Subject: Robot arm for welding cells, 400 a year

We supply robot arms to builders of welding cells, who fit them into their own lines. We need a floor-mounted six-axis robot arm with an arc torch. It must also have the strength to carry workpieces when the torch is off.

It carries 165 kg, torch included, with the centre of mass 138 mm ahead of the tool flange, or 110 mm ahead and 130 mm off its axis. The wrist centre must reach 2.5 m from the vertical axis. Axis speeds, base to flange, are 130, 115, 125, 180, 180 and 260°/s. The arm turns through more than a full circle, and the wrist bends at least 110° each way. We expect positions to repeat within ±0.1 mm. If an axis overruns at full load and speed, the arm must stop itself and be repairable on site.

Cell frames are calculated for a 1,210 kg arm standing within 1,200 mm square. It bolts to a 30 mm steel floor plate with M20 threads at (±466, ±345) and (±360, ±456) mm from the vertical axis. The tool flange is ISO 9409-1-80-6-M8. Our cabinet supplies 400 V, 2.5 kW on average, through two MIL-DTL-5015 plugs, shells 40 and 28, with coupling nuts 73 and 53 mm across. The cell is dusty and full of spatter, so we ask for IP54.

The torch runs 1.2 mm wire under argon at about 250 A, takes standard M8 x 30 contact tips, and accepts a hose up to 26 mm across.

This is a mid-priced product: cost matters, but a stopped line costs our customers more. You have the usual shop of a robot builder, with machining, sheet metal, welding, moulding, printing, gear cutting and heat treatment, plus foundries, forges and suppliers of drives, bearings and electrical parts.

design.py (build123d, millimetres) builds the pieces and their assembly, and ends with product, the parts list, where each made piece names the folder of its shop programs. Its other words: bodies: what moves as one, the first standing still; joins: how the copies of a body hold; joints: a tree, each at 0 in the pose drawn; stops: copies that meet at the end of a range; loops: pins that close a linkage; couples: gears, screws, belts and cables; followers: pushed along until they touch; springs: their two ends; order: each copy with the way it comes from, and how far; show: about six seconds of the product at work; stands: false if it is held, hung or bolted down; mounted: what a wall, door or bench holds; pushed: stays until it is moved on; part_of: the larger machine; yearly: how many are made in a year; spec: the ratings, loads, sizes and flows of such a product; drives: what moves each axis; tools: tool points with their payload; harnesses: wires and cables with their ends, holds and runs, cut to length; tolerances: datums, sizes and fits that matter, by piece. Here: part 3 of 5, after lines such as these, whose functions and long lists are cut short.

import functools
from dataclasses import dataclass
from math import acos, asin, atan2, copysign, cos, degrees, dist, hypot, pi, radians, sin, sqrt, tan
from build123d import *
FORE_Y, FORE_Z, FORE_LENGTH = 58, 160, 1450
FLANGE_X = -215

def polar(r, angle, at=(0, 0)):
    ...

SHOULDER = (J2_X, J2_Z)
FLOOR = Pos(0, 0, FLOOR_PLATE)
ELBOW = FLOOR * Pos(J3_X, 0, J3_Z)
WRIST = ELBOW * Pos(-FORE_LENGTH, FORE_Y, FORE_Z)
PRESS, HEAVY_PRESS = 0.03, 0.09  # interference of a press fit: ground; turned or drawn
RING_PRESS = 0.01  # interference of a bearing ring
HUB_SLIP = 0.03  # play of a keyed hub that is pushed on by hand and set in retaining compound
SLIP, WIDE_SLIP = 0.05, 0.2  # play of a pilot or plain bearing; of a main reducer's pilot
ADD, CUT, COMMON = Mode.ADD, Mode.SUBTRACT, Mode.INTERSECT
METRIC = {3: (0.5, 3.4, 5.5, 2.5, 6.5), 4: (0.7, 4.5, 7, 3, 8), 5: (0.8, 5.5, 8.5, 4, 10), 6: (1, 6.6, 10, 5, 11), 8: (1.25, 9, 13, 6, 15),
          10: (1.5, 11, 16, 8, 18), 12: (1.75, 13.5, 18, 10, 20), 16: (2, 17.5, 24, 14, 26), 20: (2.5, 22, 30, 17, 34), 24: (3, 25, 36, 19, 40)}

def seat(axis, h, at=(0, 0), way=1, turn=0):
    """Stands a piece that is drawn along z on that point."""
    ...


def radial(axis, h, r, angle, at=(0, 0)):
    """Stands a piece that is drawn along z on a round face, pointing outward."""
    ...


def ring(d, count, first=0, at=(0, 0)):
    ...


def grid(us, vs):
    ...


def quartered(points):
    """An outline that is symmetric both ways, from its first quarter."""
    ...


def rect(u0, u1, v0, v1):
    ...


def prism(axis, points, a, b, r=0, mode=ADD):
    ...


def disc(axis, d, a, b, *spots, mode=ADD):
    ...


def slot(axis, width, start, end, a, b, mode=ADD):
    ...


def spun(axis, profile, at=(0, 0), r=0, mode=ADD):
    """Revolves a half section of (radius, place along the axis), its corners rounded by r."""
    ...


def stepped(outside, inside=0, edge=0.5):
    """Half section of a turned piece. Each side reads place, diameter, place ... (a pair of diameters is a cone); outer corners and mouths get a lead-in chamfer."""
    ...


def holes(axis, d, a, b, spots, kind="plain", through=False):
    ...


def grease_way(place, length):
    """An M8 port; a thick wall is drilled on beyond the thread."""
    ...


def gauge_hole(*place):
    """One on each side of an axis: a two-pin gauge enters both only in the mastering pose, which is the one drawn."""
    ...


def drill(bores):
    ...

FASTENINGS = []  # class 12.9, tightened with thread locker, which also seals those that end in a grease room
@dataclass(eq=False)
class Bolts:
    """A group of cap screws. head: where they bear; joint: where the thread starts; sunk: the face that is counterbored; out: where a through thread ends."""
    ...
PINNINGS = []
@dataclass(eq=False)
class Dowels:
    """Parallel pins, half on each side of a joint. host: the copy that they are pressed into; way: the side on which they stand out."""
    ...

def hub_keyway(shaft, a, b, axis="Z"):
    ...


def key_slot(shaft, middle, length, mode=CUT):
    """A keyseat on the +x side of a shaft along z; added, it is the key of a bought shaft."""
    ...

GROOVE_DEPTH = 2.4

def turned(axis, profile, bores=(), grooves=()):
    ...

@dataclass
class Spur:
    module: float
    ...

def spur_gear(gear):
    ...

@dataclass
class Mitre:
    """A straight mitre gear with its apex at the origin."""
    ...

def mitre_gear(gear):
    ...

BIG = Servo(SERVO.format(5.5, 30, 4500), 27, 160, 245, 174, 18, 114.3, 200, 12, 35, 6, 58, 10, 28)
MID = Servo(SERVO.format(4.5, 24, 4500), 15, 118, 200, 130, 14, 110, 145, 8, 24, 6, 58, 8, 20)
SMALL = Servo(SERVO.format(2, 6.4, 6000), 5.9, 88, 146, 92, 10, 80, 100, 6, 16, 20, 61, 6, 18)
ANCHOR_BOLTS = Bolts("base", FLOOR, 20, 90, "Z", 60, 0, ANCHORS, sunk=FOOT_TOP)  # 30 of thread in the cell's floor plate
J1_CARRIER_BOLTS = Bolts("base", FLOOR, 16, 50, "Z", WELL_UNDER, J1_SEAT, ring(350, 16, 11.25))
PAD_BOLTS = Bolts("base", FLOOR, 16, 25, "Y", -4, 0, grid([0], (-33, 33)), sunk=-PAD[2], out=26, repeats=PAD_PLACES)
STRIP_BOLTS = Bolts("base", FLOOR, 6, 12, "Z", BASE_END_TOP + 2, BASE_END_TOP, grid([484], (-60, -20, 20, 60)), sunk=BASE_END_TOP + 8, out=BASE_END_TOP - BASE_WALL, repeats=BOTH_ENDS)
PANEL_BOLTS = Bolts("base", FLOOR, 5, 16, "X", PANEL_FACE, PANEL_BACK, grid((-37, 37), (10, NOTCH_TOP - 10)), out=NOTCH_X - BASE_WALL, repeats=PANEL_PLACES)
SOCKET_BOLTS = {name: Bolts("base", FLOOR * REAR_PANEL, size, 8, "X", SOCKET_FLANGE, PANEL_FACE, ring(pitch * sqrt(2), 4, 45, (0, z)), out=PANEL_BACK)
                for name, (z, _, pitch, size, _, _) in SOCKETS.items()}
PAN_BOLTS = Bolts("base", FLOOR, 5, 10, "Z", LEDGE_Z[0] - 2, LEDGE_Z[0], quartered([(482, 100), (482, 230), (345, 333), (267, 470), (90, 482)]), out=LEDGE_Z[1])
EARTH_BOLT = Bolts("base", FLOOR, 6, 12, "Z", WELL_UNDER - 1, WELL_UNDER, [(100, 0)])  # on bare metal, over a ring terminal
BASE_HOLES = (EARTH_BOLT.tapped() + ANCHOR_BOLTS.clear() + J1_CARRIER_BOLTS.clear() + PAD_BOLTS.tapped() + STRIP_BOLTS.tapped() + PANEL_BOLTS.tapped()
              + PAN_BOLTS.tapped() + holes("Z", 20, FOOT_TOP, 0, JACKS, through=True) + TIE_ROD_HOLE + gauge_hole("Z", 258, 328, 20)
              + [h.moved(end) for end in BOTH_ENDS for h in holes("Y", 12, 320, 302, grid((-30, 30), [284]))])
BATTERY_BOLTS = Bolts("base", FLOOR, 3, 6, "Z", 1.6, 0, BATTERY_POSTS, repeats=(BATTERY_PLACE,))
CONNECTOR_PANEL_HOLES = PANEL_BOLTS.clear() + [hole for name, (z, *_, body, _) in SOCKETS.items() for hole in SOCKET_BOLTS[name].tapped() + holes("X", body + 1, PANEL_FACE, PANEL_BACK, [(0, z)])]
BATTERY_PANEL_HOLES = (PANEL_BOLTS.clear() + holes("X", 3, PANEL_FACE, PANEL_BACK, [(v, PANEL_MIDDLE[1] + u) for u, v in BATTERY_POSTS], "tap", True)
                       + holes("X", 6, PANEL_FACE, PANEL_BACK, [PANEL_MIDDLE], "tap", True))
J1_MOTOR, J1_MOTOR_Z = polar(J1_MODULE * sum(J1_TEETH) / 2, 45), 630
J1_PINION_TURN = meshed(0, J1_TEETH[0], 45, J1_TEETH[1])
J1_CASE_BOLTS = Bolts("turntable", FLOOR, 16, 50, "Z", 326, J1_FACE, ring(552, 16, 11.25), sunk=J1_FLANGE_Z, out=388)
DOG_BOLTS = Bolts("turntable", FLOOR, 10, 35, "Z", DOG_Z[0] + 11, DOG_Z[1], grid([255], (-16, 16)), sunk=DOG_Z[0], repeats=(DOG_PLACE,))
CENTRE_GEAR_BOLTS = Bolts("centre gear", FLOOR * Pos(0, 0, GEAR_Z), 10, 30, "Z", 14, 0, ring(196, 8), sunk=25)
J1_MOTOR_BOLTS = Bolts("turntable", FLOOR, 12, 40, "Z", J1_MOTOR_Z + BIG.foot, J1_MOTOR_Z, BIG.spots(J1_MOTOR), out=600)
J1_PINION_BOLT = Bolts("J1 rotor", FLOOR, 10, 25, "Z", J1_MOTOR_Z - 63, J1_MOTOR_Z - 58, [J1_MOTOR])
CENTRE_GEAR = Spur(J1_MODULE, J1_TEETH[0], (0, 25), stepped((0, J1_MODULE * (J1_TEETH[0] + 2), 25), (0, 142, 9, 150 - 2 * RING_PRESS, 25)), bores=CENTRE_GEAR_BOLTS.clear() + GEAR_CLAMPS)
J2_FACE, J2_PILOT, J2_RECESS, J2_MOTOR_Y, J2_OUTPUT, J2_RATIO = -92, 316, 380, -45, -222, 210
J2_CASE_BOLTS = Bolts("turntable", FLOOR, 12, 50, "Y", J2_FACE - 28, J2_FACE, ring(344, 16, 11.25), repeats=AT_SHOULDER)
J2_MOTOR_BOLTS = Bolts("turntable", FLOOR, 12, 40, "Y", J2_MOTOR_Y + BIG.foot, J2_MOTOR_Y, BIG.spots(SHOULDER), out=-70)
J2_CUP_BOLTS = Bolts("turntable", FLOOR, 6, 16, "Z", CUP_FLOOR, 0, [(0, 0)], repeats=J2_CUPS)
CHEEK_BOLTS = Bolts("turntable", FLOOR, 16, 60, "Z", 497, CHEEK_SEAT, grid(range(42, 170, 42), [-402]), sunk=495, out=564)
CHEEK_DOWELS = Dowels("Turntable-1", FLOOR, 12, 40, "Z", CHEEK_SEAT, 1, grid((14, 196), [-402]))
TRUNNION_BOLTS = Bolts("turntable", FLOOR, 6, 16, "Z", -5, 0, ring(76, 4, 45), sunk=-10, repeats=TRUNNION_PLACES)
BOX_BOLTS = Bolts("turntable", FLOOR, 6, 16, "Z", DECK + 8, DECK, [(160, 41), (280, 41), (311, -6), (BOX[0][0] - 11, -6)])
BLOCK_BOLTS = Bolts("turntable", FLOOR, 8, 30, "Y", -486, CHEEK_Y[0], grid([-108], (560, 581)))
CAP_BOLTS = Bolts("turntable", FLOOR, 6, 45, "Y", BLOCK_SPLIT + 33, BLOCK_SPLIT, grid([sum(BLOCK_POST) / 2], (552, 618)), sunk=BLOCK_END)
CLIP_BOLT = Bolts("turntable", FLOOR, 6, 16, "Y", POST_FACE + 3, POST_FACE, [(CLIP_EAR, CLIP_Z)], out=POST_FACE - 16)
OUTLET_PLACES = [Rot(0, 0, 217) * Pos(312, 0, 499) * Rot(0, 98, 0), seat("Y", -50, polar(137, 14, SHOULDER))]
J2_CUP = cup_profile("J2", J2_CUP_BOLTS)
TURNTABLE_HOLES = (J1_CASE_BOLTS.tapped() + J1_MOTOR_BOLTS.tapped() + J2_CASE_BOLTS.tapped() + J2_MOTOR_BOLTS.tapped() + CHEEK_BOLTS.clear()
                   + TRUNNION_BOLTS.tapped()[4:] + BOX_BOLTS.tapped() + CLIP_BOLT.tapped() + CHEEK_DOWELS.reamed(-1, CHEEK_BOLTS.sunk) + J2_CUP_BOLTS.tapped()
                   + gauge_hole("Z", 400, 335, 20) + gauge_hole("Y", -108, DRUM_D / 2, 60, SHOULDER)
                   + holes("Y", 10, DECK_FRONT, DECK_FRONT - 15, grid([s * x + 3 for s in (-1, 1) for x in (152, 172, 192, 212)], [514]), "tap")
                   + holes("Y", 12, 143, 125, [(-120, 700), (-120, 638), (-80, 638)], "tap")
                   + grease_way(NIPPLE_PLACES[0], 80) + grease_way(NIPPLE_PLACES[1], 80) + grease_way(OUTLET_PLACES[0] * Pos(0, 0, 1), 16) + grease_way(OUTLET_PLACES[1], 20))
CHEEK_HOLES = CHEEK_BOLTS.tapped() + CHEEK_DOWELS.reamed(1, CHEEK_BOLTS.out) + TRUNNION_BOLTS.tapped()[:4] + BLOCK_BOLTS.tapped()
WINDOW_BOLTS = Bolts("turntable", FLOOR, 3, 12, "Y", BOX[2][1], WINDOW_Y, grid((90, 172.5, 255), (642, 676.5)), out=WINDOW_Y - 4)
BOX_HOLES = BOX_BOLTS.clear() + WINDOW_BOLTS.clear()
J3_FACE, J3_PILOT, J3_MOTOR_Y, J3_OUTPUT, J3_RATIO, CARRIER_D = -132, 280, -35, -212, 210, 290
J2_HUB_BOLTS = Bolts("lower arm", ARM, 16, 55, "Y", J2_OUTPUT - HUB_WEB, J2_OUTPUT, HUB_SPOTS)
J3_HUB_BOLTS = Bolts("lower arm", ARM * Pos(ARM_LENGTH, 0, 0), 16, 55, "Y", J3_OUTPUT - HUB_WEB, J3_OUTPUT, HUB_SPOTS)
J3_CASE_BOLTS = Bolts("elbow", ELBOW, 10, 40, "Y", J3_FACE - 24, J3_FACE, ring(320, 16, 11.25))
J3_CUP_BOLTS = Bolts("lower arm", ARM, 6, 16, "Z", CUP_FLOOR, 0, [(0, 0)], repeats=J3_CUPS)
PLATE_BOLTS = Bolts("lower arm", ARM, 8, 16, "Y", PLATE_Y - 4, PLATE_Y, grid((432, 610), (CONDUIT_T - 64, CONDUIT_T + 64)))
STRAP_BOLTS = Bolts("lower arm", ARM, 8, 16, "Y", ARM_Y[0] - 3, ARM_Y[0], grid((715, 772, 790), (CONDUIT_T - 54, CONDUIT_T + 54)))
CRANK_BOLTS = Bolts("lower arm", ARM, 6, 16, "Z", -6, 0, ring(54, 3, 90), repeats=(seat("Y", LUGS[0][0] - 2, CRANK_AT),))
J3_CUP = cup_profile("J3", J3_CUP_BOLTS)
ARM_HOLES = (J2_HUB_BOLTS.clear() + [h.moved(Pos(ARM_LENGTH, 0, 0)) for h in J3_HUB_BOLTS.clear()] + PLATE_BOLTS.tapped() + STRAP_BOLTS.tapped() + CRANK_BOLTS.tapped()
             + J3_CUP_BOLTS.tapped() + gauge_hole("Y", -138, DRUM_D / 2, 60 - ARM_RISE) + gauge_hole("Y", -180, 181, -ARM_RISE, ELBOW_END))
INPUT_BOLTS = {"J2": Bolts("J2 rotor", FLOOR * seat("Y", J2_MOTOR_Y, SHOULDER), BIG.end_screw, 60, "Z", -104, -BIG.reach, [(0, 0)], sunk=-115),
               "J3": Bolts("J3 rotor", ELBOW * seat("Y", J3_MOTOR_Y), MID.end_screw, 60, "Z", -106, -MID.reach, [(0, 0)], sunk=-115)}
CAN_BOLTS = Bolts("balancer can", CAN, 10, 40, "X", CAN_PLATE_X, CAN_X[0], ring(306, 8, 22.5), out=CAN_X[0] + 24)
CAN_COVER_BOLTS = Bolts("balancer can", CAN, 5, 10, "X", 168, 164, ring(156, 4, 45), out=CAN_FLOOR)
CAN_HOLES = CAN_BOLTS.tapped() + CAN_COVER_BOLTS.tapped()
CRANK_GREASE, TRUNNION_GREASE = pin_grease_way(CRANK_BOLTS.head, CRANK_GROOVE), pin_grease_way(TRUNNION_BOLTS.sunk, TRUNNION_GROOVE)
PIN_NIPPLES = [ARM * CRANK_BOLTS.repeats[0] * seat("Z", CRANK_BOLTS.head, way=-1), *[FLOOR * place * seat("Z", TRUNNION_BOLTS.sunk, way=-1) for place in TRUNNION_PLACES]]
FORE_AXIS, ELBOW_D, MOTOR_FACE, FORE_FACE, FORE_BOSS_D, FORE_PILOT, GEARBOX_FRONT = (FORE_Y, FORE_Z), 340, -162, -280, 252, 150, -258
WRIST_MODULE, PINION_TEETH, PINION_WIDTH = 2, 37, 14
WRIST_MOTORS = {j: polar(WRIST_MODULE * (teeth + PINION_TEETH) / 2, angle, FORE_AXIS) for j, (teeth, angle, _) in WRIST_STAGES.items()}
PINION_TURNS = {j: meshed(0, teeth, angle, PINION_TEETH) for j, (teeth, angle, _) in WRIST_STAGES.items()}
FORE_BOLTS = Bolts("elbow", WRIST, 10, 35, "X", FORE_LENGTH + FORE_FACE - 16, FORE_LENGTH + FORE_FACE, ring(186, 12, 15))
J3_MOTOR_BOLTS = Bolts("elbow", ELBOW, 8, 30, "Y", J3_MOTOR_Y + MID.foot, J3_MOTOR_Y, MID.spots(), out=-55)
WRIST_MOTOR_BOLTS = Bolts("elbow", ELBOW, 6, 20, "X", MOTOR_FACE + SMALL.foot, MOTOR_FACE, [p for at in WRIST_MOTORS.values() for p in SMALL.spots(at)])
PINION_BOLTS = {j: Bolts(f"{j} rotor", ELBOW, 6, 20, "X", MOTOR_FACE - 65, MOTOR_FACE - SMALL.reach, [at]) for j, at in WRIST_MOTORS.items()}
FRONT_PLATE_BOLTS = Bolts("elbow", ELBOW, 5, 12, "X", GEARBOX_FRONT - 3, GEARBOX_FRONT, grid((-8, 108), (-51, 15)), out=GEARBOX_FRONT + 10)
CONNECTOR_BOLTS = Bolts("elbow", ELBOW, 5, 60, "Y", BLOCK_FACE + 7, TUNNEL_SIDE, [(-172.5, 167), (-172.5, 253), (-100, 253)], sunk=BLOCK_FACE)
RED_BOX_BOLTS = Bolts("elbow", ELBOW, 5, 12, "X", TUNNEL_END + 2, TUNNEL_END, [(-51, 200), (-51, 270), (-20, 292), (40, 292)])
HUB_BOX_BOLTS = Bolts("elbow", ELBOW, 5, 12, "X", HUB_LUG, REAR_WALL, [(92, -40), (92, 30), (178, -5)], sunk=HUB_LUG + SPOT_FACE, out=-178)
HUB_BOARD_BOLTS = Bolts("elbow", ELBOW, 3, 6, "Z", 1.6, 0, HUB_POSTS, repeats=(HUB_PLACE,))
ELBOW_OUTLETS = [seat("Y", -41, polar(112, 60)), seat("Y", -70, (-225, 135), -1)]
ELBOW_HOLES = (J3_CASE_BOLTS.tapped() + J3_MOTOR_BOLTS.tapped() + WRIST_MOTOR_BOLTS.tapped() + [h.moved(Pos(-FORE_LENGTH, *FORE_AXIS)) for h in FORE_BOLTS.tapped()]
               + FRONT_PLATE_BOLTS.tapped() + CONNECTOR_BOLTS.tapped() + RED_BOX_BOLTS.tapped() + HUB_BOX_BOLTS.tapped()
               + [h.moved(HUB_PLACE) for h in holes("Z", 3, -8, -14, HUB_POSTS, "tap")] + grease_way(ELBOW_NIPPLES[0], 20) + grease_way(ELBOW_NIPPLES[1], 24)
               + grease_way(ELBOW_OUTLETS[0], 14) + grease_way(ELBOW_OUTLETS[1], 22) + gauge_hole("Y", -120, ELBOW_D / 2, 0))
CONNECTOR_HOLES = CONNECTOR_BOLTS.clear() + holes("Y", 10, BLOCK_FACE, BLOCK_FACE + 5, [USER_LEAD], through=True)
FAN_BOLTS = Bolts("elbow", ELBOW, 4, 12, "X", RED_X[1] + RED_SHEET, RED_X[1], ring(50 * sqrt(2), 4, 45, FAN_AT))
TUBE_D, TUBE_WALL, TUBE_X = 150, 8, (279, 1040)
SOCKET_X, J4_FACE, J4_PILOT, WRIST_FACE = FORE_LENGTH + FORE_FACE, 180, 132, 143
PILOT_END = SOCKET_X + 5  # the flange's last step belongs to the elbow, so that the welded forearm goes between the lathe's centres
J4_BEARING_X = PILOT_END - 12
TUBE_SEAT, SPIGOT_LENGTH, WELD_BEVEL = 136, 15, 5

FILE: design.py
SPIGOT_D, SPIGOT_BORE, J4_SEAT = TUBE_SEAT - WIDE_SLIP, 122, 62 - 2 * RING_PRESS
FOREARM_TUBE = stepped((TUBE_X[0], (TUBE_SEAT + 2, TUBE_D), TUBE_X[0] + WELD_BEVEL, TUBE_D, TUBE_X[1] - WELD_BEVEL, (TUBE_D, TUBE_SEAT + 2), TUBE_X[1]),
                       (TUBE_X[0], TUBE_SEAT, TUBE_X[0] + SPIGOT_LENGTH + 1, TUBE_D - 2 * TUBE_WALL, TUBE_X[1] - SPIGOT_LENGTH - 1, TUBE_SEAT, TUBE_X[1]), 0)
STACK_X = FORE_LENGTH + MOTOR_FACE - SMALL.collar  # rear face of the gear stack
J4_RATIO, J5_RATIO, J6_RATIO = 81, 120, 100
# diameter, honed bore, front end, rear end, middles of the keys, length of the keys
J4_SHAFT = (40, 32, 160, 1225, (185, 1209), 25)
J5_SHAFT = (25, 18, 27, 1260, (34, 1246), 10)
J6_SHAFT = (12, 0, 13, 1280, (19, 1266.5), 8)
J4_TAIL = (J4_SHAFT[0] - 0.04, J4_BEARING_X - 1, J4_SHAFT[3])  # ground to a slip fit: its bearing and gear go on last, when no anvil reaches the shaft
STEADY_X = (480, 860)  # here each inner shaft runs in a ball bearing in the one round it, which keeps their whirl above their top speed
# a flat snap ring stands on each side of these: diameter of its groove, outside diameter, thickness
SNAP_RINGS, STEADY_WIDTH = {"J5": (24.2, 27.6, 1.2), "J6": (11.4, 14, 1)}, 4
SNAP_X = {joint: [x + off for x in STEADY_X for off in (-thickness, STEADY_WIDTH)] for joint, (_, _, thickness) in SNAP_RINGS.items()}
SNAP_GROOVES = {joint: [(d, x - SLIP, x + thickness + SLIP) for x in SNAP_X[joint]] for joint, (d, _, thickness) in SNAP_RINGS.items()}
# the J5 shaft stops with a circlip on its neck bearing, and the shims there and behind its mate are chosen to set the big mitres' mesh
SHIM_X, SHIM, CIRCLIP = WRIST_FACE - 5, 0.5, 1.2
CIRCLIP_GROOVE = (24, SHIM_X + SHIM - 0.1, SHIM_X + SHIM + CIRCLIP)  # DIN 471, but 0.05 shallower
# the J6 shaft runs in a needle bearing in the J5 shaft's ground mouth, behind a bush whose flange the small mitre stops on
PILOT_LENGTH = 4
J5_MOUTH = (19, J5_SHAFT[2], J5_SHAFT[2] + PILOT_LENGTH + 12)
PILOT_BUSH = stepped((SLIP - 3, 20.5, 0, J5_MOUTH[0] - SLIP, PILOT_LENGTH), 13, 0.3)
# a wall with a lip seal closes the J4 reducer's grease room, which is filled from below and vents through the case
J4_SEAL, J4_SEAL_X, SOCKET_NECK, J4_D = (40, 55, 8), 227, (135, 152), 196
J4_NIPPLE, J4_OUTLET = radial("X", 220, SOCKET_NECK[1] / 2, 270), radial("X", 165, J4_D / 2, 90)
J4_VENT = grease_way(J4_OUTLET, 23)
J4_CASE_BOLTS = Bolts("elbow", WRIST, 8, 45, "X", 150, J4_FACE, ring(172, 12, 15), out=197)
J4_OUTPUT_BOLTS = Bolts("wrist", WRIST, 8, 60, "X", 190, WRIST_FACE, ring(92, 12, 15), sunk=215)
FRONT_SOCKET_HOLES = J4_CASE_BOLTS.tapped() + gauge_hole("X", J4_FACE + 8, J4_D / 2, 270) + grease_way(J4_NIPPLE, 9)


def tip_d(teeth, module=WRIST_MODULE):
    return module * (teeth + 2)


WRIST_PINION = Spur(WRIST_MODULE, PINION_TEETH, (0, PINION_WIDTH), stepped((0, tip_d(PINION_TEETH), PINION_WIDTH), SMALL.shaft + 0.02), SMALL.shaft)
PINION_SPACER = stepped((0, 28, PINION_WIDTH), SMALL.shaft + 0.1)
PINION_WASHER = stepped((0, 25, 3), 6.6)
J4_HUB = STACK_X - 3 * PINION_WIDTH + 1 - PILOT_END
J4_GEAR = Spur(WRIST_MODULE, 63, (J4_HUB, J4_HUB + 12), stepped((0, 47, 2, 56, J4_HUB, tip_d(63), J4_HUB + 12), (0, 40, J4_HUB, 47 - RING_PRESS, J4_HUB + 12)), 40)
# hubs, bearings and shims stack from the rear socket to a wave washer in the housing, and so locate all three shafts;
# the J5 shaft's end runs in a ball bearing in the J6 gear, which also passes the washer's 150 N on
J5_GEAR_X, J6_GEAR_X = STACK_X - 2 * PINION_WIDTH + 1, STACK_X - PINION_WIDTH + 1
STACK_BEARING_X = J5_GEAR_X + 12 + SHIM
J5_GEAR = Spur(WRIST_MODULE, 49, (0, 12), stepped((-2, 32, 0, tip_d(49), 12), 25 + HUB_SLIP), 25)
J6_GEAR = Spur(WRIST_MODULE, 49, (0, 12), stepped((0, tip_d(49), 12, 24, 16, (24, 17), 17), (0, 37 - RING_PRESS, 5.5, 33, 6.5, 12 + HUB_SLIP, 17)), 12)


def rear_socket_profile(stock=0):
    s, x, end = stock, TUBE_X[1], TUBE_X[1] - SPIGOT_LENGTH - stock
    return stepped((end, SPIGOT_D + 2 * s, x - s, 162, x + 18, SOCKET_NECK[1], FORE_BOLTS.head, 216, SOCKET_X + s, FORE_PILOT - 2 * SLIP + 2 * s, PILOT_END + s),
                   (end, SPIGOT_BORE, x + 10, (SPIGOT_BORE, 134), x + 24, 134, J4_BEARING_X - 16, (134, 118), J4_BEARING_X - 8, 54, J4_BEARING_X + s, J4_SEAT - 2 * s, PILOT_END + s), 1)


def front_socket_profile(stock=0):
    s, x, end, (bore, neck), (_, seal, width) = stock, TUBE_X[0], TUBE_X[0] + SPIGOT_LENGTH + stock, SOCKET_NECK, J4_SEAL
    return stepped((J4_FACE - s, J4_D, 197, neck, x - 18, 162, x + s, SPIGOT_D + 2 * s, end),
                   (J4_FACE - s, J4_PILOT - 2 * s, 192, bore, J4_SEAL_X, seal - 2 * s, J4_SEAL_X + width - s, 46, J4_SEAL_X + width + 3, bore, x - 24, (bore, SPIGOT_BORE), x - 10, SPIGOT_BORE, end), 1)


def make_forearm_rear_socket():
    return turned("X", rear_socket_profile(), FORE_BOLTS.clear())


def make_forearm_front_socket():
    return turned("X", front_socket_profile(), FRONT_SOCKET_HOLES)


def make_forearm_tube():
    return turned("X", FOREARM_TUBE)


def shaft_profile(d, bore, front, rear):
    return [(max(r, bore / 2), h) for r, h in stepped((front, d, rear))]


def keyed_shaft(d, bore, front, rear, keys, key_length, grooves=()):
    with BuildPart() as shaft:
        add(turned("Z", shaft_profile(d, bore, front, rear), grooves=grooves))
        for middle in keys:
            key_slot(d, middle, key_length)
    return shaft.part


def make_j4_shaft():
    return keyed_shaft(*J4_SHAFT, [J4_TAIL])


def make_j5_shaft():
    with BuildPart() as shaft:
        add(keyed_shaft(*J5_SHAFT, [CIRCLIP_GROOVE, *SNAP_GROOVES["J5"]]))
        disc("Z", *J5_MOUTH, mode=CUT)
    return shaft.part


def split_ring(bore, outside, thickness):
    with BuildPart() as clip:
        spun("Z", rect(bore / 2, outside / 2, 0, thickness))
        prism("Z", rect(-outside / 2, 0, -2, 2), 0, thickness, mode=CUT)
    return clip.part


def make_pilot_bush():
    return turned("Z", PILOT_BUSH)


def make_j6_shaft():
    return keyed_shaft(*J6_SHAFT, SNAP_GROOVES["J6"])


def make_wrist_pinion():
    return spur_gear(WRIST_PINION)


def make_pinion_spacer():
    with BuildPart() as spacer:
        spun("Z", PINION_SPACER)
        hub_keyway(SMALL.shaft, 0, PINION_WIDTH)
    return spacer.part


def make_pinion_washer():
    return turned("Z", PINION_WASHER)


def make_j4_gear():
    return spur_gear(J4_GEAR)


def make_j5_gear():
    return spur_gear(J5_GEAR)


def make_j6_gear():
    return spur_gear(J6_GEAR)


def make_j4_reducer_case():
    return turned("X", stepped((150, J4_D, J4_FACE, J4_PILOT - SLIP, 190, 126, 215), (150, 112.4, 153.8, 150.4, 176.2, 112.4, 215), 1.5), J4_CASE_BOLTS.clear() + J4_VENT)


def make_j4_reducer_output():
    return turned("X", stepped((WRIST_FACE - 4, 76 - SLIP, WRIST_FACE, 143, 149.5, 112, 154, 150, 176, 112, 215), 66), J4_OUTPUT_BOLTS.clear())


def make_j4_reducer_input():
    with BuildPart() as hub:
        spun("X", stepped((152, 65.6, 215), (152, 34, J4_SHAFT[2], 40 + HUB_SLIP, 215)))
        hub_keyway(40, J4_SHAFT[2], 215, "X")
    return hub.part


# ---------------------------------------------------------------- wrist: packed with grease, its flanges closed with anaerobic sealant
NECK_D, TONGUE, EAR_D, EAR_Y, COVER_D, J5_RANGE = 118, 38, 135, (39, 83), 121, 125
NOSE_X, CROSS_X, LID_Y, SIDE_BORE, MITRE_ROOM = -65, -90, 77, 42, 69
# J5: a size 45 strain wave gear set, 155 x 58.5, lies beyond its output bearing, and so the driven ear is 20 larger and 23 wider than the other
J5_D, J5_END, J5_FACE, J5_PILOT, J5_STEP, BARREL_D = 155, -106, -68, 124, -44, 100
J5_HUB, J5_HUB_D, J5_CUP, J5_BEARINGS = -29, 94, 114, (40.5, 70)
SMALL_SEAT, NEEDLE_SEAT, NECK_SEAT, PIVOT_SEAT = 28 - RING_PRESS, 32 - PRESS, 42 - RING_PRESS, 100 - RING_PRESS
CUP_X, CUP_PILOT, J6_BACK, J6_FACE, J6_OUTPUT, J6_PILOT, J6_D, J6_CUP = -147, 57, -150, -197, -200, 90, 110, 82
FLANGE_RIM = (100, FLANGE_X + 8)  # the rim of ISO 9409-1 and its foot, below which the flange's own screws are sunk
BRIDGE_X, BRIDGE_HALF, BRIDGE_BLEND = -52, 34, 14
NOSE_RELIEF = -47  # the driven ear is cut back so far for the nose's flange
EAR_FLATS = {-1: 82, 1: 74}  # on each side the neck is flat so far back, to clear its ear
BIG_MITRE, SMALL_MITRE = Mitre(2.5, 24, 25, 25, 40, lip=2), Mitre(2, 18, 12, 15, 24, 17)
SPACER_LENGTH = 4
HUB_SPACER = stepped((0, 17, SPACER_LENGTH), 12.1, 0.3)  # between a hub and its bearing's inner ring

CROSS_GEAR = Spur(1.5, 30, (0, 10), stepped((0, tip_d(30, 1.5), 10), 12 + HUB_SLIP, 0.3), 12)
IDLER_GEAR = Spur(1.5, 30, (0, 10), stepped((0, tip_d(30, 1.5), 10), (0, 19, 3, 22 - RING_PRESS, 10), 0.3))
IDLER_AT, CROSS_AT, CROSS_TURN = (CROSS_X / 2, 0), (CROSS_X, 0), 10
CROSS_SHAFT = (12, 0, 13, 68, (19, 62), 8)
NOSE_BEARINGS, NOSE_KEYS, NOSE_SHAFT_END = (27, CROSS_X - CUP_X - 8), (19, 73), 98  # from the second mitre's apex
GENERATOR_END = CROSS_X - NOSE_SHAFT_END - 1  # an end screw and a washer clamp the J6 wave generator against a spacer and the shaft's front bearing
NOSE_SHAFT = stepped((13, 12 + RING_PRESS, NOSE_BEARINGS[0] + 8, 15, NOSE_BEARINGS[1], 12 + RING_PRESS, NOSE_SHAFT_END))
J5_CIRCLE = 140  # the size 45 circular spline's bolt circle, for M8
COVER_SPOTS, J5_SPOTS = (ring(d, 8, 22.5) for d in (124, J5_CIRCLE))  # outside the pivot bearing and the strain wave gear's teeth
EAR_SPOTS, OVER_GEARS = COVER_SPOTS[:3] + COVER_SPOTS[5:], COVER_SPOTS[3:5]

J5_CARRIER_BOLTS = Bolts("wrist", WRIST, 8, 65, "Y", 26.5, J5_HUB, [polar(41, 72 + 27 * k) for k in range(9)], sunk=TONGUE, out=-EAR_Y[0])  # driven through the pivot bearing's seat
J5_DOWEL = Dowels("Yoke-1", WRIST, 6, 16, "Y", J5_FACE, -1, ring(J5_CIRCLE, 1, 90))  # it clocks the reducer's case, whose eight screws hold the torque by friction
J5_COVER_BOLTS = Bolts("yoke", WRIST, 8, 55, "Y", J5_END - 2, J5_FACE, J5_SPOTS)
LID_COVER_BOLTS = Bolts("yoke", WRIST, 6, 16, "Y", EAR_Y[1] + 2, LID_Y, EAR_SPOTS)
SHORT_COVER_BOLTS = Bolts("yoke", WRIST, 6, 8, "Y", EAR_Y[1] + 2, EAR_Y[1], OVER_GEARS, out=LID_Y)
LID_BOLTS = Bolts("yoke", WRIST, 3, 12, "Y", EAR_Y[1], LID_Y, [polar(28.5, a, CROSS_AT) for a in (100, 180, 260)])
PIVOT_BOLTS = Bolts("wrist", WRIST, 5, 16, "Y", 47, TONGUE, ring(56, 6, 30)[1:5], sunk=54)
# six of the nose's eight screws stand on the side of the driven ear
NOSE_BOLTS = Bolts("yoke", WRIST, 6, 20, "X", NOSE_X - 8, NOSE_X, [polar(39.5, a) for a in (45, *range(135, 226, 18), 315)], out=BRIDGE_X + 7)
NOSE_DOWELS = Dowels("Yoke-1", WRIST, 6, 16, "X", NOSE_X, -1, ring(56, 2, 60))  # reamed through the bridge into the nose, which is bolted on; the two stay a pair
J6_CARRIER_BOLTS = Bolts("yoke", WRIST, 6, 20, "X", CUP_X - 11, CUP_X, ring(43, 12)[1:])
CARRIER_DOWEL = Dowels("Nose-1", WRIST, 6, 16, "X", CUP_X, -1, ring(43, 1))
GENERATOR_BOLT = Bolts("J6 input", WRIST * seat("X", CROSS_X, way=-1), 6, 12, "Z", NOSE_SHAFT_END + 4, NOSE_SHAFT_END, [(0, 0)])
FLANGE_BOLTS = Bolts("flange", WRIST, 4, 16, "X", FLANGE_RIM[1] + 4.5, J6_FACE, ring(100, 16, 11.25), sunk=FLANGE_X)
TOOL_DOWEL = Dowels("Tool flange-1", WRIST, 8, 16, "X", FLANGE_X, -1, [polar(40, 90)])
ADAPTER_BOLTS = Bolts("flange", WRIST, 8, 16, "X", FLANGE_X - 8, FLANGE_X, ring(80, 6), sunk=-233)
# flush nipples and outlets of the three gear rooms: wrist body, yoke, nose
WRIST_NIPPLES = [radial("Y", 0, NECK_D / 2 - 0.5, 50), seat("Y", EAR_Y[1], CROSS_AT), radial("X", -102, 34, 220)]
WRIST_OUTLETS = [radial("Y", 0, NECK_D / 2 - 0.5, -50), radial("Y", 66, EAR_D / 2, 270), radial("X", -84, 34, 275)]
WRIST_BODY_HOLES = (J4_OUTPUT_BOLTS.tapped() + J5_CARRIER_BOLTS.clear() + PIVOT_BOLTS.tapped() + grease_way(WRIST_NIPPLES[0] * Pos(0, 0, 0.5), 22) + grease_way(WRIST_OUTLETS[0] * Pos(0, 0, 0.5), 22)
                    + gauge_hole("X", WRIST_FACE - 12, 71.5, 270))
YOKE_HOLES = (J5_COVER_BOLTS.tapped() + J5_DOWEL.reamed(1) + LID_COVER_BOLTS.tapped() + LID_BOLTS.tapped() + NOSE_BOLTS.tapped()
              + NOSE_DOWELS.reamed(1, BRIDGE_X) + grease_way(WRIST_OUTLETS[1], 19) + gauge_hole("Y", 48, EAR_D / 2, 270))
TIP_RELIEFS = holes("Y", 8, LID_Y, LID_Y - 2, OVER_GEARS, "flat")  # under the tips of the two short screws
LID_HOLES = (LID_COVER_BOLTS.clear(EAR_Y[1]) + SHORT_COVER_BOLTS.tapped() + LID_BOLTS.clear() + holes("Y", 8, EAR_Y[1], LID_Y, [IDLER_AT], "ream", True)
             + grease_way(WRIST_NIPPLES[1], EAR_Y[1] - LID_Y))


def wrist_body_casting(stock=0):
    s = stock
    with BuildPart() as nose_room:
        spun("X", stepped((-140, 62, -119, 73, -81, 94, NOSE_X + 2), edge=0))
        prism("Y", rect(NOSE_X - 16, BRIDGE_X + 1, -BRIDGE_HALF - 3, BRIDGE_HALF + 3), -45, 45, 5)
        prism("Y", rect(NOSE_X, -30, -28, 0), -45, 45)
        for y, back, half in ((-20, BRIDGE_X, BRIDGE_HALF + 2), (-EAR_Y[0] - 2, BRIDGE_X + 11, BRIDGE_HALF + 14.2)):  # for the bridge's flare
            with BuildSketch(Plane.XZ.offset(-y)):
                with Locations((back, 0)):
                    RectangleRounded(back - NOSE_X + 3, 2 * half, 5, align=(Align.MAX, Align.CENTER))
        loft()
        Sphere(NECK_D / 2, mode=CUT)
        disc("Y", BARREL_D + 1, -50, 50, mode=CUT)
    with BuildPart() as body:
        with BuildSketch():
            with BuildLine():
                dome = CenterArc((0, 0), NECK_D / 2 - 0.5, 90, 90)
                Polyline(dome @ 1, (WRIST_FACE + s, 0), (WRIST_FACE + s, 71.5), (110, 71.5), (107, 68), (103, 68), (100, 75), (91, 75), (88, 72), (88, NECK_D / 2 + 2), (85, NECK_D / 2 - 0.5), dome @ 0)
            make_face()
        revolve(axis=Axis.X)
        disc("Y", BARREL_D, -TONGUE - s, TONGUE + s)
        for side, end in EAR_FLATS.items():
            prism("Y", rect(-70, end, -70, 70), side * (TONGUE + s), side * 80, mode=CUT)
        scoop = Rot(0, J5_RANGE, 0) * nose_room.part  # lets J5 reach its range
        add([scoop, scoop.mirror(Plane.XY)], mode=CUT)
        # gear room and bearing bore
        spun("X", stepped((-8, 66, 30, (66, 57), 35, 57, 41, 28 - 2 * s, 43 + s, NEEDLE_SEAT - 2 * s, 56, 36, 84, (36, 84), 110, 84, 114, (84, 66), 123, 38, WRIST_FACE - 14 + s, NECK_SEAT - 2 * s, WRIST_FACE - 5 + s, 76 - 2 * s, WRIST_FACE + 5), edge=0), mode=CUT)
        spun("Y", stepped((-45, J5_HUB_D - 2 * s, J5_HUB - s, MITRE_ROOM, 8, (MITRE_ROOM, 46), 22, SIDE_BORE - 2 * s, 45), edge=0), mode=CUT)
        prism("Y", rect(10, 41.5, -22, 22), -45, -12, 12, CUT)
    return body.part


def make_wrist_body():
    with BuildPart() as body:
        add(wrist_body_casting())
        drill(WRIST_BODY_HOLES)
    return body.part


GEAR_ARM, GEAR_ROOM, GEAR_FLOOR = 64, 50, 54


def yoke_casting(stock=0):
    s, toe, reach = stock, BRIDGE_BLEND - EAR_Y[0], BRIDGE_HALF + BRIDGE_BLEND - 0.2
    with BuildPart() as flare:  # the bridge runs into the driven ear in a radius, above, below and on its inside
        side = [(NOSE_X, BRIDGE_HALF), (BRIDGE_X, BRIDGE_HALF + 11), (-40, BRIDGE_HALF + 11)]
        prism("Y", [*[(x, -z) for x, z in side], *side[::-1]], J5_FACE + 11, toe)
        disc("X", 2 * BRIDGE_BLEND, NOSE_X, 0, *grid([toe], (-reach, reach)), mode=CUT)
        disc("Z", 2 * BRIDGE_BLEND, -reach, reach, (BRIDGE_X + BRIDGE_BLEND - 0.2, toe), mode=CUT)
        disc("Y", BARREL_D + 2, J5_END, 0, mode=CUT)
    with BuildPart() as yoke:
        prism("X", quartered([(49, BRIDGE_HALF)]), NOSE_X - s, -40, 8)
        prism("X", rect(EAR_Y[0], 60, -40, 40), NOSE_X - 10, NOSE_X, mode=CUT)
        prism("X", quartered([(EAR_Y[0], 40)]), BRIDGE_X, -30, mode=CUT)
        add(flare.part)
        Sphere(NECK_D / 2 + 1, mode=CUT)
        disc("Y", J5_D, J5_FACE - s, -EAR_Y[0])
        prism("X", rect(NOSE_RELIEF + s, 0, -50, 50), -J5_D, NOSE_X - s, mode=CUT)
        disc("Y", EAR_D, EAR_Y[0], LID_Y + s)
        slot("Y", GEAR_ARM, (0, 0), CROSS_AT, EAR_Y[0], LID_Y + s)  # carries the J6 drive across J5
        spun("Y", stepped((J5_END, J5_PILOT - 2 * s, J5_STEP + 0.5 - s, BARREL_D + 2, -TONGUE), edge=0), mode=CUT)
        disc("Y", PIVOT_SEAT - 2 * s, EAR_Y[0] - 1, 90, mode=CUT)
        slot("Y", GEAR_ROOM - 2 * s, (0, 0), CROSS_AT, GEAR_FLOOR + s, 90, CUT)
        disc("Y", SIDE_BORE - 2 * s, EAR_Y[0] - 1, 90, CROSS_AT, mode=CUT)
    return yoke.part


def make_yoke():
    with BuildPart() as yoke:
        add(yoke_casting())
        drill(YOKE_HOLES + TIP_RELIEFS)
    return yoke.part


def make_gear_lid():
    with BuildPart() as lid:
        disc("Y", EAR_D, LID_Y, EAR_Y[1])
        slot("Y", GEAR_ARM, (0, 0), CROSS_AT, LID_Y, EAR_Y[1])
        drill(LID_HOLES)
    return lid.part


WRIST_COVER, J5_COVER = (stepped((0, d, 2, COVER_D + d - EAR_D, 7), edge=1) for d in (EAR_D, J5_D))
COVER_HOLES, J5_COVER_HOLES = (holes("Z", METRIC[size][1], 7, 0, spots, through=True) + holes("Z", METRIC[size][2] + 3, 7, 2, spots, "flat") + holes("Z", 11, 7, 5.5, [(0, 0), *ring(42, 8)], "flat")
                               for size, spots in ((LID_COVER_BOLTS.size, COVER_SPOTS), (J5_COVER_BOLTS.size, J5_SPOTS)))
PIVOT_HUB = stepped((24, SIDE_BORE - SLIP, TONGUE, 80 + RING_PRESS, 52, 85, 54), (24, SMALL_SEAT, 32, 24, 46, SMALL_SEAT, 54))
CROSS_SLEEVE = stepped((24, SIDE_BORE + PRESS, GEAR_FLOOR, 48, 57), (24, SMALL_SEAT, 32, 24, 46, SMALL_SEAT, 57))
IDLER_PIN = stepped((0, 8 + RING_PRESS / 2, 7, 11, 16, 8 + PRESS, 22), edge=0.3)
NOSE = stepped((CUP_X, CUP_PILOT - 0.02, -116, 68, NOSE_X - 8, 90, NOSE_X), (CUP_X, SMALL_SEAT, -117, 24, -113, 44, NOSE_X))
NOSE_GROOVES = [(52, -134, -116), (55, -140, -138)]
NOSE_HOLES = (NOSE_BOLTS.clear() + NOSE_DOWELS.reamed(-1) + J6_CARRIER_BOLTS.tapped() + CARRIER_DOWEL.reamed(1) + grease_way(WRIST_NIPPLES[2], 13) + grease_way(WRIST_OUTLETS[2], 13)
              + gauge_hole("X", -108, 34, 270))
# pressed over the back of the J6 reducer, it keeps spatter off the seal
REDUCER_CUP = stepped((-174, J6_D + 6, J6_BACK + 2), (-174, J6_D - PRESS, J6_BACK, 68, J6_BACK + 2))
FLANGE_BORE = (50, FLANGE_X + 7)
TOOL_FLANGE = stepped((FLANGE_X, *FLANGE_RIM, J6_D, J6_FACE), (FLANGE_X, *FLANGE_BORE, 0, J6_OUTPUT, J6_PILOT, J6_FACE))
FLANGE_HOLES = FLANGE_BOLTS.clear() + holes("X", 8, FLANGE_X, FLANGE_X + 10, ADAPTER_BOLTS.spots, "tap") + TOOL_DOWEL.reamed(1)


def make_wrist_cover():
    return turned("Z", WRIST_COVER, COVER_HOLES)


def make_j5_cover():
    return turned("Z", J5_COVER, J5_COVER_HOLES)


def make_big_mitre_gear():
    return mitre_gear(BIG_MITRE)


def make_small_mitre_gear():
    return mitre_gear(SMALL_MITRE)


def make_hub_spacer():
    return turned("Z", HUB_SPACER)


def make_cross_gear():
    return spur_gear(CROSS_GEAR)


def make_idler_gear():
    return spur_gear(IDLER_GEAR)


def make_idler_pin():
    return turned("Z", IDLER_PIN)


def make_cross_shaft():
    return keyed_shaft(*CROSS_SHAFT)


def make_nose_shaft():
    with BuildPart() as shaft:
        spun("Z", NOSE_SHAFT)
        for middle in NOSE_KEYS:
            key_slot(12, middle, 8)
        drill(GENERATOR_BOLT.tapped())
    return shaft.part


def make_pivot_hub():
    return turned("Y", PIVOT_HUB, PIVOT_BOLTS.clear())


def make_cross_sleeve():
    return turned("Y", CROSS_SLEEVE)


def make_nose():
    with BuildPart() as nose:
        add(turned("X", NOSE, grooves=NOSE_GROOVES))
        prism("Y", rect(-80, -60, -45, 45), TONGUE, 50, mode=CUT)
        disc("Y", SIDE_BORE + 0.1, 6, 50, CROSS_AT, mode=CUT)
        drill(NOSE_HOLES)
    return nose.part


def make_reducer_cup():
    return turned("X", REDUCER_CUP)


def make_tool_flange():
    return turned("X", TOOL_FLANGE, FLANGE_HOLES)


def make_j5_reducer_case():
    """The cross roller bearing's outer ring, the room in which the cup flexes, and the circular spline."""
    start = -EAR_Y[0] - 0.5
    case = turned("Y", stepped((J5_END, J5_D, J5_FACE, J5_PILOT - SLIP, J5_STEP, BARREL_D, start), (J5_END, J5_CUP + 0.4, J5_END + 18, J5_CUP + 4, -48.5, 80.4, -47.1, 88.4, -40.9, 80.4, start)),
                  J5_COVER_BOLTS.clear())
    return J5_DOWEL.slotted(case, -1)


def make_j5_reducer_carrier():
    """The hub with its row of rollers, the flexspline's cup, and within that a post for the input's two bearings."""
    near, far = J5_BEARINGS
    with BuildPart() as carrier:
        spun("Y", stepped((J5_END + 1, J5_CUP, -49.5, 80, -47, 88, -41, 80, -EAR_Y[0], J5_HUB_D - SLIP, J5_HUB), (J5_END + 1, J5_CUP - 2, -50.5, 64, -54, 40, -near, 58, -37, (58, 66), -33, 66, J5_HUB)))
        spun("Y", stepped((-far - 7, 44, -near), (-far - 7, 37 - RING_PRESS, -far, 33, -near - 7, 37 - RING_PRESS, -near)))
        drill(J5_CARRIER_BOLTS.tapped())
    return carrier.part


def make_j5_reducer_input():
    """The wave generator on its shaft."""
    with BuildPart() as hub:
        spun("Z", stepped((J5_SHAFT[2], 25, J5_BEARINGS[1] + 7, 29, -J5_END - 19, J5_CUP - 2.4, -J5_END - 2)))
        key_slot(25, J5_SHAFT[4][0], J5_SHAFT[5])
    return hub.part


def make_j6_reducer_case():
    """The cross roller bearing's outer ring, the room in which the cup flexes, and the circular spline."""
    end = J6_OUTPUT + 0.5
    return turned("X", stepped((end, J6_PILOT - 0.02, J6_FACE, J6_D, J6_BACK), (end, J6_CUP + 0.4, end + 14, J6_CUP + 4, -159, J6_CUP + 0.4, -157.6, 92.4, -151.4, J6_CUP + 0.4, J6_BACK)), FLANGE_BOLTS.tapped())


def make_j6_reducer_carrier():
    """The hub with its row of rollers, and the flexspline's cup."""
    end, rim = J6_OUTPUT + 1, CUP_X + 5
    carrier = turned("X", stepped((end, J6_CUP, -157.5, 92, -151.5, J6_CUP, J6_BACK - 0.5, 66, rim), (end, J6_CUP - 2, J6_CARRIER_BOLTS.head, 24, CUP_X, CUP_PILOT, rim)), J6_CARRIER_BOLTS.clear())
    return CARRIER_DOWEL.slotted(carrier, -1)


def make_j6_reducer_input():
    """The wave generator on its hub."""
    end, back = J6_OUTPUT + 2, CUP_X - SPACER_LENGTH
    with BuildPart() as hub:
        spun("X", stepped((end, J6_CUP - 2.4, end + 13, 30, -170, 22, back), (end, 28, GENERATOR_END, 12 + HUB_SLIP, back)))
        hub_keyway(12, end, back, "X")
    return hub.part


# ---------------------------------------------------------------- arc torch for 1.2 mm wire: of its live parts, only the contact tip is bare
NECK_START, NECK_RUN, NECK_BEND, NECK_RADIUS, NECK_TAIL, TORCH_TUBE, JACKET_D = -326, 66, 27, 90, 62, (12, 2.5), 14
BEND_END = polar(NECK_RADIUS, 90 + NECK_BEND, (NECK_START - NECK_RUN, -NECK_RADIUS))
NECK_END = polar(NECK_TAIL, 180 + NECK_BEND, BEND_END)
TORCH_TIP = Pos(NECK_END[0], 0, NECK_END[1]) * Rot(0, -90 - NECK_BEND, 0)
# adapter, collision mount and holder meet on pilots, each clocked by a pin of the mount
ADAPTER_FACE, MOUNT_FACE, HOLDER_END, MOUNT_PILOT, HOLDER_BORE = ADAPTER_BOLTS.sunk, -256, -346, 36, 22
REAR_PIN, FRONT_PIN = polar(25, 45), polar(16, 90)
MOUNT_BOLTS = Bolts("flange", WRIST, 5, 25, "X", MOUNT_FACE + 7, ADAPTER_FACE, ring(50, 4), sunk=MOUNT_FACE)
HOLDER_BOLTS = Bolts("flange", WRIST, 5, 25, "X", MOUNT_FACE - 16, MOUNT_FACE, ring(46, 4, 45), sunk=-298)
ADAPTER_PILOTS = (ADAPTER_FACE + 13, FLANGE_X + 5.5)  # floor of the mount's pilot, end of the spigot
TORCH_ADAPTER = (ADAPTER_FACE, (J6_D - 10, J6_D), ADAPTER_FACE + 3, J6_D, FLANGE_X, FLANGE_BORE[0] - SLIP, ADAPTER_PILOTS[1])  # its spigot is that of ISO 9409-1
ADAPTER_HOLES = ADAPTER_BOLTS.clear() + MOUNT_BOLTS.tapped() + holes("X", 5, ADAPTER_FACE, ADAPTER_FACE + 7, [REAR_PIN], "ream")
ADAPTER_GAUGE_HOLE = gauge_hole("X", FLANGE_X - 12, J6_D / 2, 270)
TORCH_HOLDER = stepped((HOLDER_END, (19, 24), -334, 24, -318, 31, -298, (34, 58), -286, 58, -274, 68, MOUNT_FACE), (HOLDER_END, TORCH_TUBE[0] + 0.1, NECK_START, 8, -314, HOLDER_BORE, MOUNT_FACE))
HOLDER_GROOVES = [(27, -303, -298), (22, -320, -318), (55, -276, -274), (65, -265, -263)]
# the cell's hose, up to 26 across, passes the mount and screws onto a flat seat with welding current and gas; its wire runs on through the liner in one arc
PORT_SLANT, PORT_SEAT, LINER_RADIUS, LINER_X, LINER = 60, 24, 45, -320, (4, 1.6)
PORT_AT = polar(LINER_RADIUS, 90 - PORT_SLANT, (LINER_X, -LINER_RADIUS))
HOSE_PORT = Pos(PORT_AT[0], 0, PORT_AT[1]) * Rot(0, 90 + PORT_SLANT, 0)
PORT_HOLES = [h.moved(HOSE_PORT) for h in holes("Z", PORT_SEAT, 30, 0, [(0, 0)], "flat") + holes("Z", 12, 0, -10, [(0, 0)], "tap") + holes("Z", 10.3, 0, -22, [(0, 0)])]
LINER_SCREW = seat("Y", LINER[0] / 2 + 8, (NECK_START + 4, 0))  # a set screw, sunk out of a finger's reach, holds the liner
HOLDER_HOLES = holes("X", 5, MOUNT_FACE, MOUNT_FACE - 7, [FRONT_PIN], "ream") + [h.moved(LINER_SCREW) for h in holes("Z", 4, 2, -7, [(0, 0)], "tap", True)]
NOZZLE_BACK, SLEEVE_Z, GAS_HOLE, NECK_TAP = -19, (-42, -13), (2.5, -11), 14  # from the neck's end
GAS_NOZZLE = stepped((NOZZLE_BACK, 21, 4, (21, 15), 19), (NOZZLE_BACK, 16 - PRESS, 4, (16 - PRESS, 13), 19))
NOZZLE_SLEEVE, SLEEVE_NECK = stepped((SLEEVE_Z[0], 18, NOZZLE_BACK, 16, SLEEVE_Z[1]), TORCH_TUBE[0] + 0.1), (16, -26, -21)
# the standard M8 x 30 contact tip; its mouth is a cone in which the liner's end centres
TIP_BACK, TIP_END, TIP_MOUTH = -9, 21, 5.5
CONTACT_TIP, TIP_RELIEF = stepped((TIP_BACK, 8, 0, 10, 11, (10, 6), TIP_END), edge=0.3), (6.4, -2, 0)
TIP_HOLES = holes("Z", 2.5, TIP_BACK, 11, [(0, 0)]) + holes("Z", 1.4, TIP_END, 11, [(0, 0)], through=True)


def make_torch_adapter():
    floor, end = ADAPTER_PILOTS
    adapter = turned("X", stepped(TORCH_ADAPTER, (ADAPTER_FACE, MOUNT_PILOT, floor, 0, end)), ADAPTER_HOLES + ADAPTER_GAUGE_HOLE)
    return TOOL_DOWEL.slotted(adapter, -1, ADAPTER_FACE)


def make_collision_mount():
    with BuildPart() as mount:
        spun("X", stepped((MOUNT_FACE - 5, HOLDER_BORE - SLIP, MOUNT_FACE, 78, MOUNT_FACE + 4, 86, ADAPTER_FACE, MOUNT_PILOT - SLIP, ADAPTER_FACE + 12), edge=1))
        spun("X", stepped((ADAPTER_FACE - 2, 4.98, ADAPTER_FACE + 5)), REAR_PIN)
        spun("X", stepped((MOUNT_FACE - 4, 4.98, MOUNT_FACE + 2)), FRONT_PIN)
        drill(MOUNT_BOLTS.clear() + HOLDER_BOLTS.tapped())
    return mount.part


def make_torch_holder():
    return turned("X", TORCH_HOLDER, HOLDER_BOLTS.clear() + HOLDER_HOLES + PORT_HOLES, HOLDER_GROOVES)


def along_neck(outside, bore, start, end, from_port=False):
    """A tube on the neck's centre line, from x = start to so far past the neck's end."""
    with BuildPart() as tube:
        with BuildLine(Plane.XZ):
            if from_port:
                RadiusArc(PORT_AT, (start, 0), -LINER_RADIUS)
            Line((start, 0), (NECK_START - NECK_RUN, 0))
            RadiusArc((NECK_START - NECK_RUN, 0), BEND_END, -NECK_RADIUS)
            Line(BEND_END, polar(end, 180 + NECK_BEND, NECK_END))
        with BuildSketch(Plane(HOSE_PORT) if from_port else Plane.YZ.offset(start)):
            Circle(outside / 2)
            Circle(bore / 2, mode=CUT)
        sweep()
    return tube.part


def make_torch_neck():
    with BuildPart() as neck:
        add(along_neck(TORCH_TUBE[0], TORCH_TUBE[0] - 2 * TORCH_TUBE[1], NECK_START, 0))
        drill([h.moved(TORCH_TIP) for h in holes("Z", 8, 0, -NECK_TAP, [(0, 0)], "tap", True) + holes("Y", GAS_HOLE[0], -7, 7, [(0, GAS_HOLE[1])], through=True)])
    return neck.part


def make_neck_jacket():
    return along_neck(JACKET_D, TORCH_TUBE[0], HOLDER_END, SLEEVE_Z[0])


def make_wire_liner():
    return along_neck(*LINER, LINER_X, TIP_BACK + (TIP_MOUTH - LINER[0]) / 2, from_port=True)


def make_nozzle_sleeve():
    return turned("Z", NOZZLE_SLEEVE, grooves=[SLEEVE_NECK])


def make_gas_nozzle():
    return turned("Z", GAS_NOZZLE)


def make_contact_tip():
    wide = TIP_HOLES[0]
    with BuildPart() as tip:
        add(turned("Z", CONTACT_TIP, TIP_HOLES, [TIP_RELIEF]))
        for z, r, depth in ((TIP_BACK, TIP_MOUTH / 2, TIP_MOUTH / 2), (TIP_BACK + wide.depth, wide.d / 2, 0.3 * wide.d)):  # cones lead the wire into each bore
            spun("Z", [(0, z), (r, z), (0, z + depth)], mode=CUT)
    return tip.part


# ---------------------------------------------------------------- standard parts
BEARINGS = {"608": (8, 22, 7), "6701": (12, 18, 4), "NK12/12": (12, 19, 12), "6001": (12, 28, 8), "6705": (25, 32, 4), "HK2512": (25, 32, 12), "6805": (25, 37, 7), "6905": (25, 42, 9),
            "6005": (25, 47, 12), "6908": (40, 62, 12), "6011": (55, 90, 18), "6816": (80, 100, 10), "6824": (120, 150, 16)}


@functools.cache
def bearing_ring(number, outer):
    bore, outside, width = BEARINGS[number]
    race = bore + 0.32 * (outside - bore)
    if number.startswith(("HK", "NK")):  # the outer ring's lips keep the needle cage
        return turned("Z", stepped((0, outside, width), (0, bore + 0.6, 1, race + 0.2, width - 1, bore + 0.6, width), 0.3) if outer else stepped((1.1, race, width - 1.1), bore, 0.3))
    a, b = width / 2 - 1.5, width / 2 + 1.5  # the row of balls is a rib on the inner ring
    raceway = (0, race + 0.6, a - 0.1, race + 1.6, b + 0.1, race + 0.6, width)
    return turned("Z", stepped((0, outside, width), raceway, 0.3) if outer else stepped((0, race, a, race + 1.4, b, race, width), bore, 0.3))


@functools.cache
def cap_screw(size, length):
    _, _, head, hexagon, _ = METRIC[size]
    with BuildPart() as screw:
        spun("Z", [(0, -length), (size * 0.42, -length), (size / 2, size * 0.08 - length), (size / 2, 0), (head / 2, 0), (head / 2, size * 0.9), (head / 2 - size / 10, size), (0, size)])
        prism("Z", ring(hexagon / cos(pi / 6), 6), size * 0.45, size, mode=CUT)
    return screw.part

def screws(kind):
    return [place * cap_screw(b.size, b.length) for b in FASTENINGS if b.kind == kind for place in b.places]


def dowels(kind):
    return [place * sleeve(0, p.d, p.length) for p in PINNINGS if p.kind == kind for place in p.places]


@functools.cache
def parallel_key(shaft, length):
    with BuildPart() as key:
        key_slot(shaft, 0, length, ADD)
    return key.part


def hexagon_nut(size, across, height):
    with BuildPart() as nut:
        prism("Z", ring(across / cos(pi / 6), 6), 0, height)
        disc("Z", size, 0, height, mode=CUT)
    return nut.part


def make_standoff():
    with BuildPart() as post:
        prism("Z", ring(5.5 / cos(pi / 6), 6), -8, 0)
        disc("Z", 3, -12, -8)
        disc("Z", 3, -6, 0, mode=CUT)
    return post.part


def make_grease_nipple():
    with BuildPart() as nipple:
        spun("Z", stepped((-7, 8, 4, 5, 8, 6.5, 12), 2, 0.6))
        prism("Z", ring(11 / cos(pi / 6), 6), 0, 4)
    return nipple.part


def make_flush_nipple():
    with BuildPart() as nipple:
        spun("Z", stepped((-8, 8, 0), (-8, 2, -1.5, (2, 5), 0)))
        prism("Z", rect(-4, 4, -0.6, 0.6), -1.2, 0, mode=CUT)
    return nipple.part


def set_screw(size, length):
    with BuildPart() as screw:
        spun("Z", stepped((-length, size, 0)))
        prism("Z", ring(size / 2 / cos(pi / 6), 6), -3, 0, mode=CUT)
    return screw.part


def o_ring(bore):
    with BuildPart() as cord:
        Torus(bore / 2 + 1.5, 1.5)
    return cord.part


@functools.cache
def sleeve(bore, outside, length):
    return turned("Z", stepped((0, outside, length), bore, 0.3))


@functools.cache
def gland(hole, cable):
    return turned("Z", stepped((-9, hole + 0.5, 0, hole + 6, 5, hole + 2, 10), cable))


# ---------------------------------------------------------------- where the copies stand
# each motor: its size, the frame it rides in, axis, flange face, centre, and the turn of its case, cap and rotor
MOTORS = {"J1": (BIG, FLOOR, "Z", J1_MOTOR_Z, J1_MOTOR, 270, 270, J1_PINION_TURN),
          "J2": (BIG, FLOOR, "Y", J2_MOTOR_Y, SHOULDER, 270, 270, 0),
          "J3": (MID, ELBOW, "Y", J3_MOTOR_Y, (0, 0), 270, 270, 0),
          "J4": (SMALL, ELBOW, "X", MOTOR_FACE, WRIST_MOTORS["J4"], 270, 0, PINION_TURNS["J4"]),
          "J5": (SMALL, ELBOW, "X", MOTOR_FACE, WRIST_MOTORS["J5"], 180, 0, PINION_TURNS["J5"]),
          "J6": (SMALL, ELBOW, "X", MOTOR_FACE, WRIST_MOTORS["J6"], 270, 90, PINION_TURNS["J6"])}
CASE, END_CAP, ROTOR = range(3)


def motor_place(joint, part):
    _, frame, axis, face, at, *turns = MOTORS[joint]
    return frame * seat(axis, face, at, turn=turns[part])


def motors(size, part):
    return [motor_place(joint, part) for joint, motor in MOTORS.items() if motor[0] is size]


def motor_seals(size):
    return [place * Pos(0, 0, GROOVE_DEPTH / 2) for place in motors(size, CASE)]


def within(frame, places):
    return [frame * place for place in places]


def copies(piece, places):
    return [place * piece for place in places]


def stacked(joint, k):
    return motor_place(joint, ROTOR) * Pos(0, 0, -SMALL.collar - PINION_WIDTH * (k + 1))


def on_forearm(x):
    return WRIST * seat("X", x)


def across_wrist(y, at=(0, 0), way=1, turn=0):
    return WRIST * seat("Y", y, at, way, turn)


FLUSH_NIPPLES = [*PIN_NIPPLES, *within(WRIST, [*WRIST_NIPPLES, J4_NIPPLE])]
GREASE_PLUGS = [*within(FLOOR, OUTLET_PLACES), *within(ELBOW, ELBOW_OUTLETS), *within(WRIST, [*WRIST_OUTLETS, J4_OUTLET])]
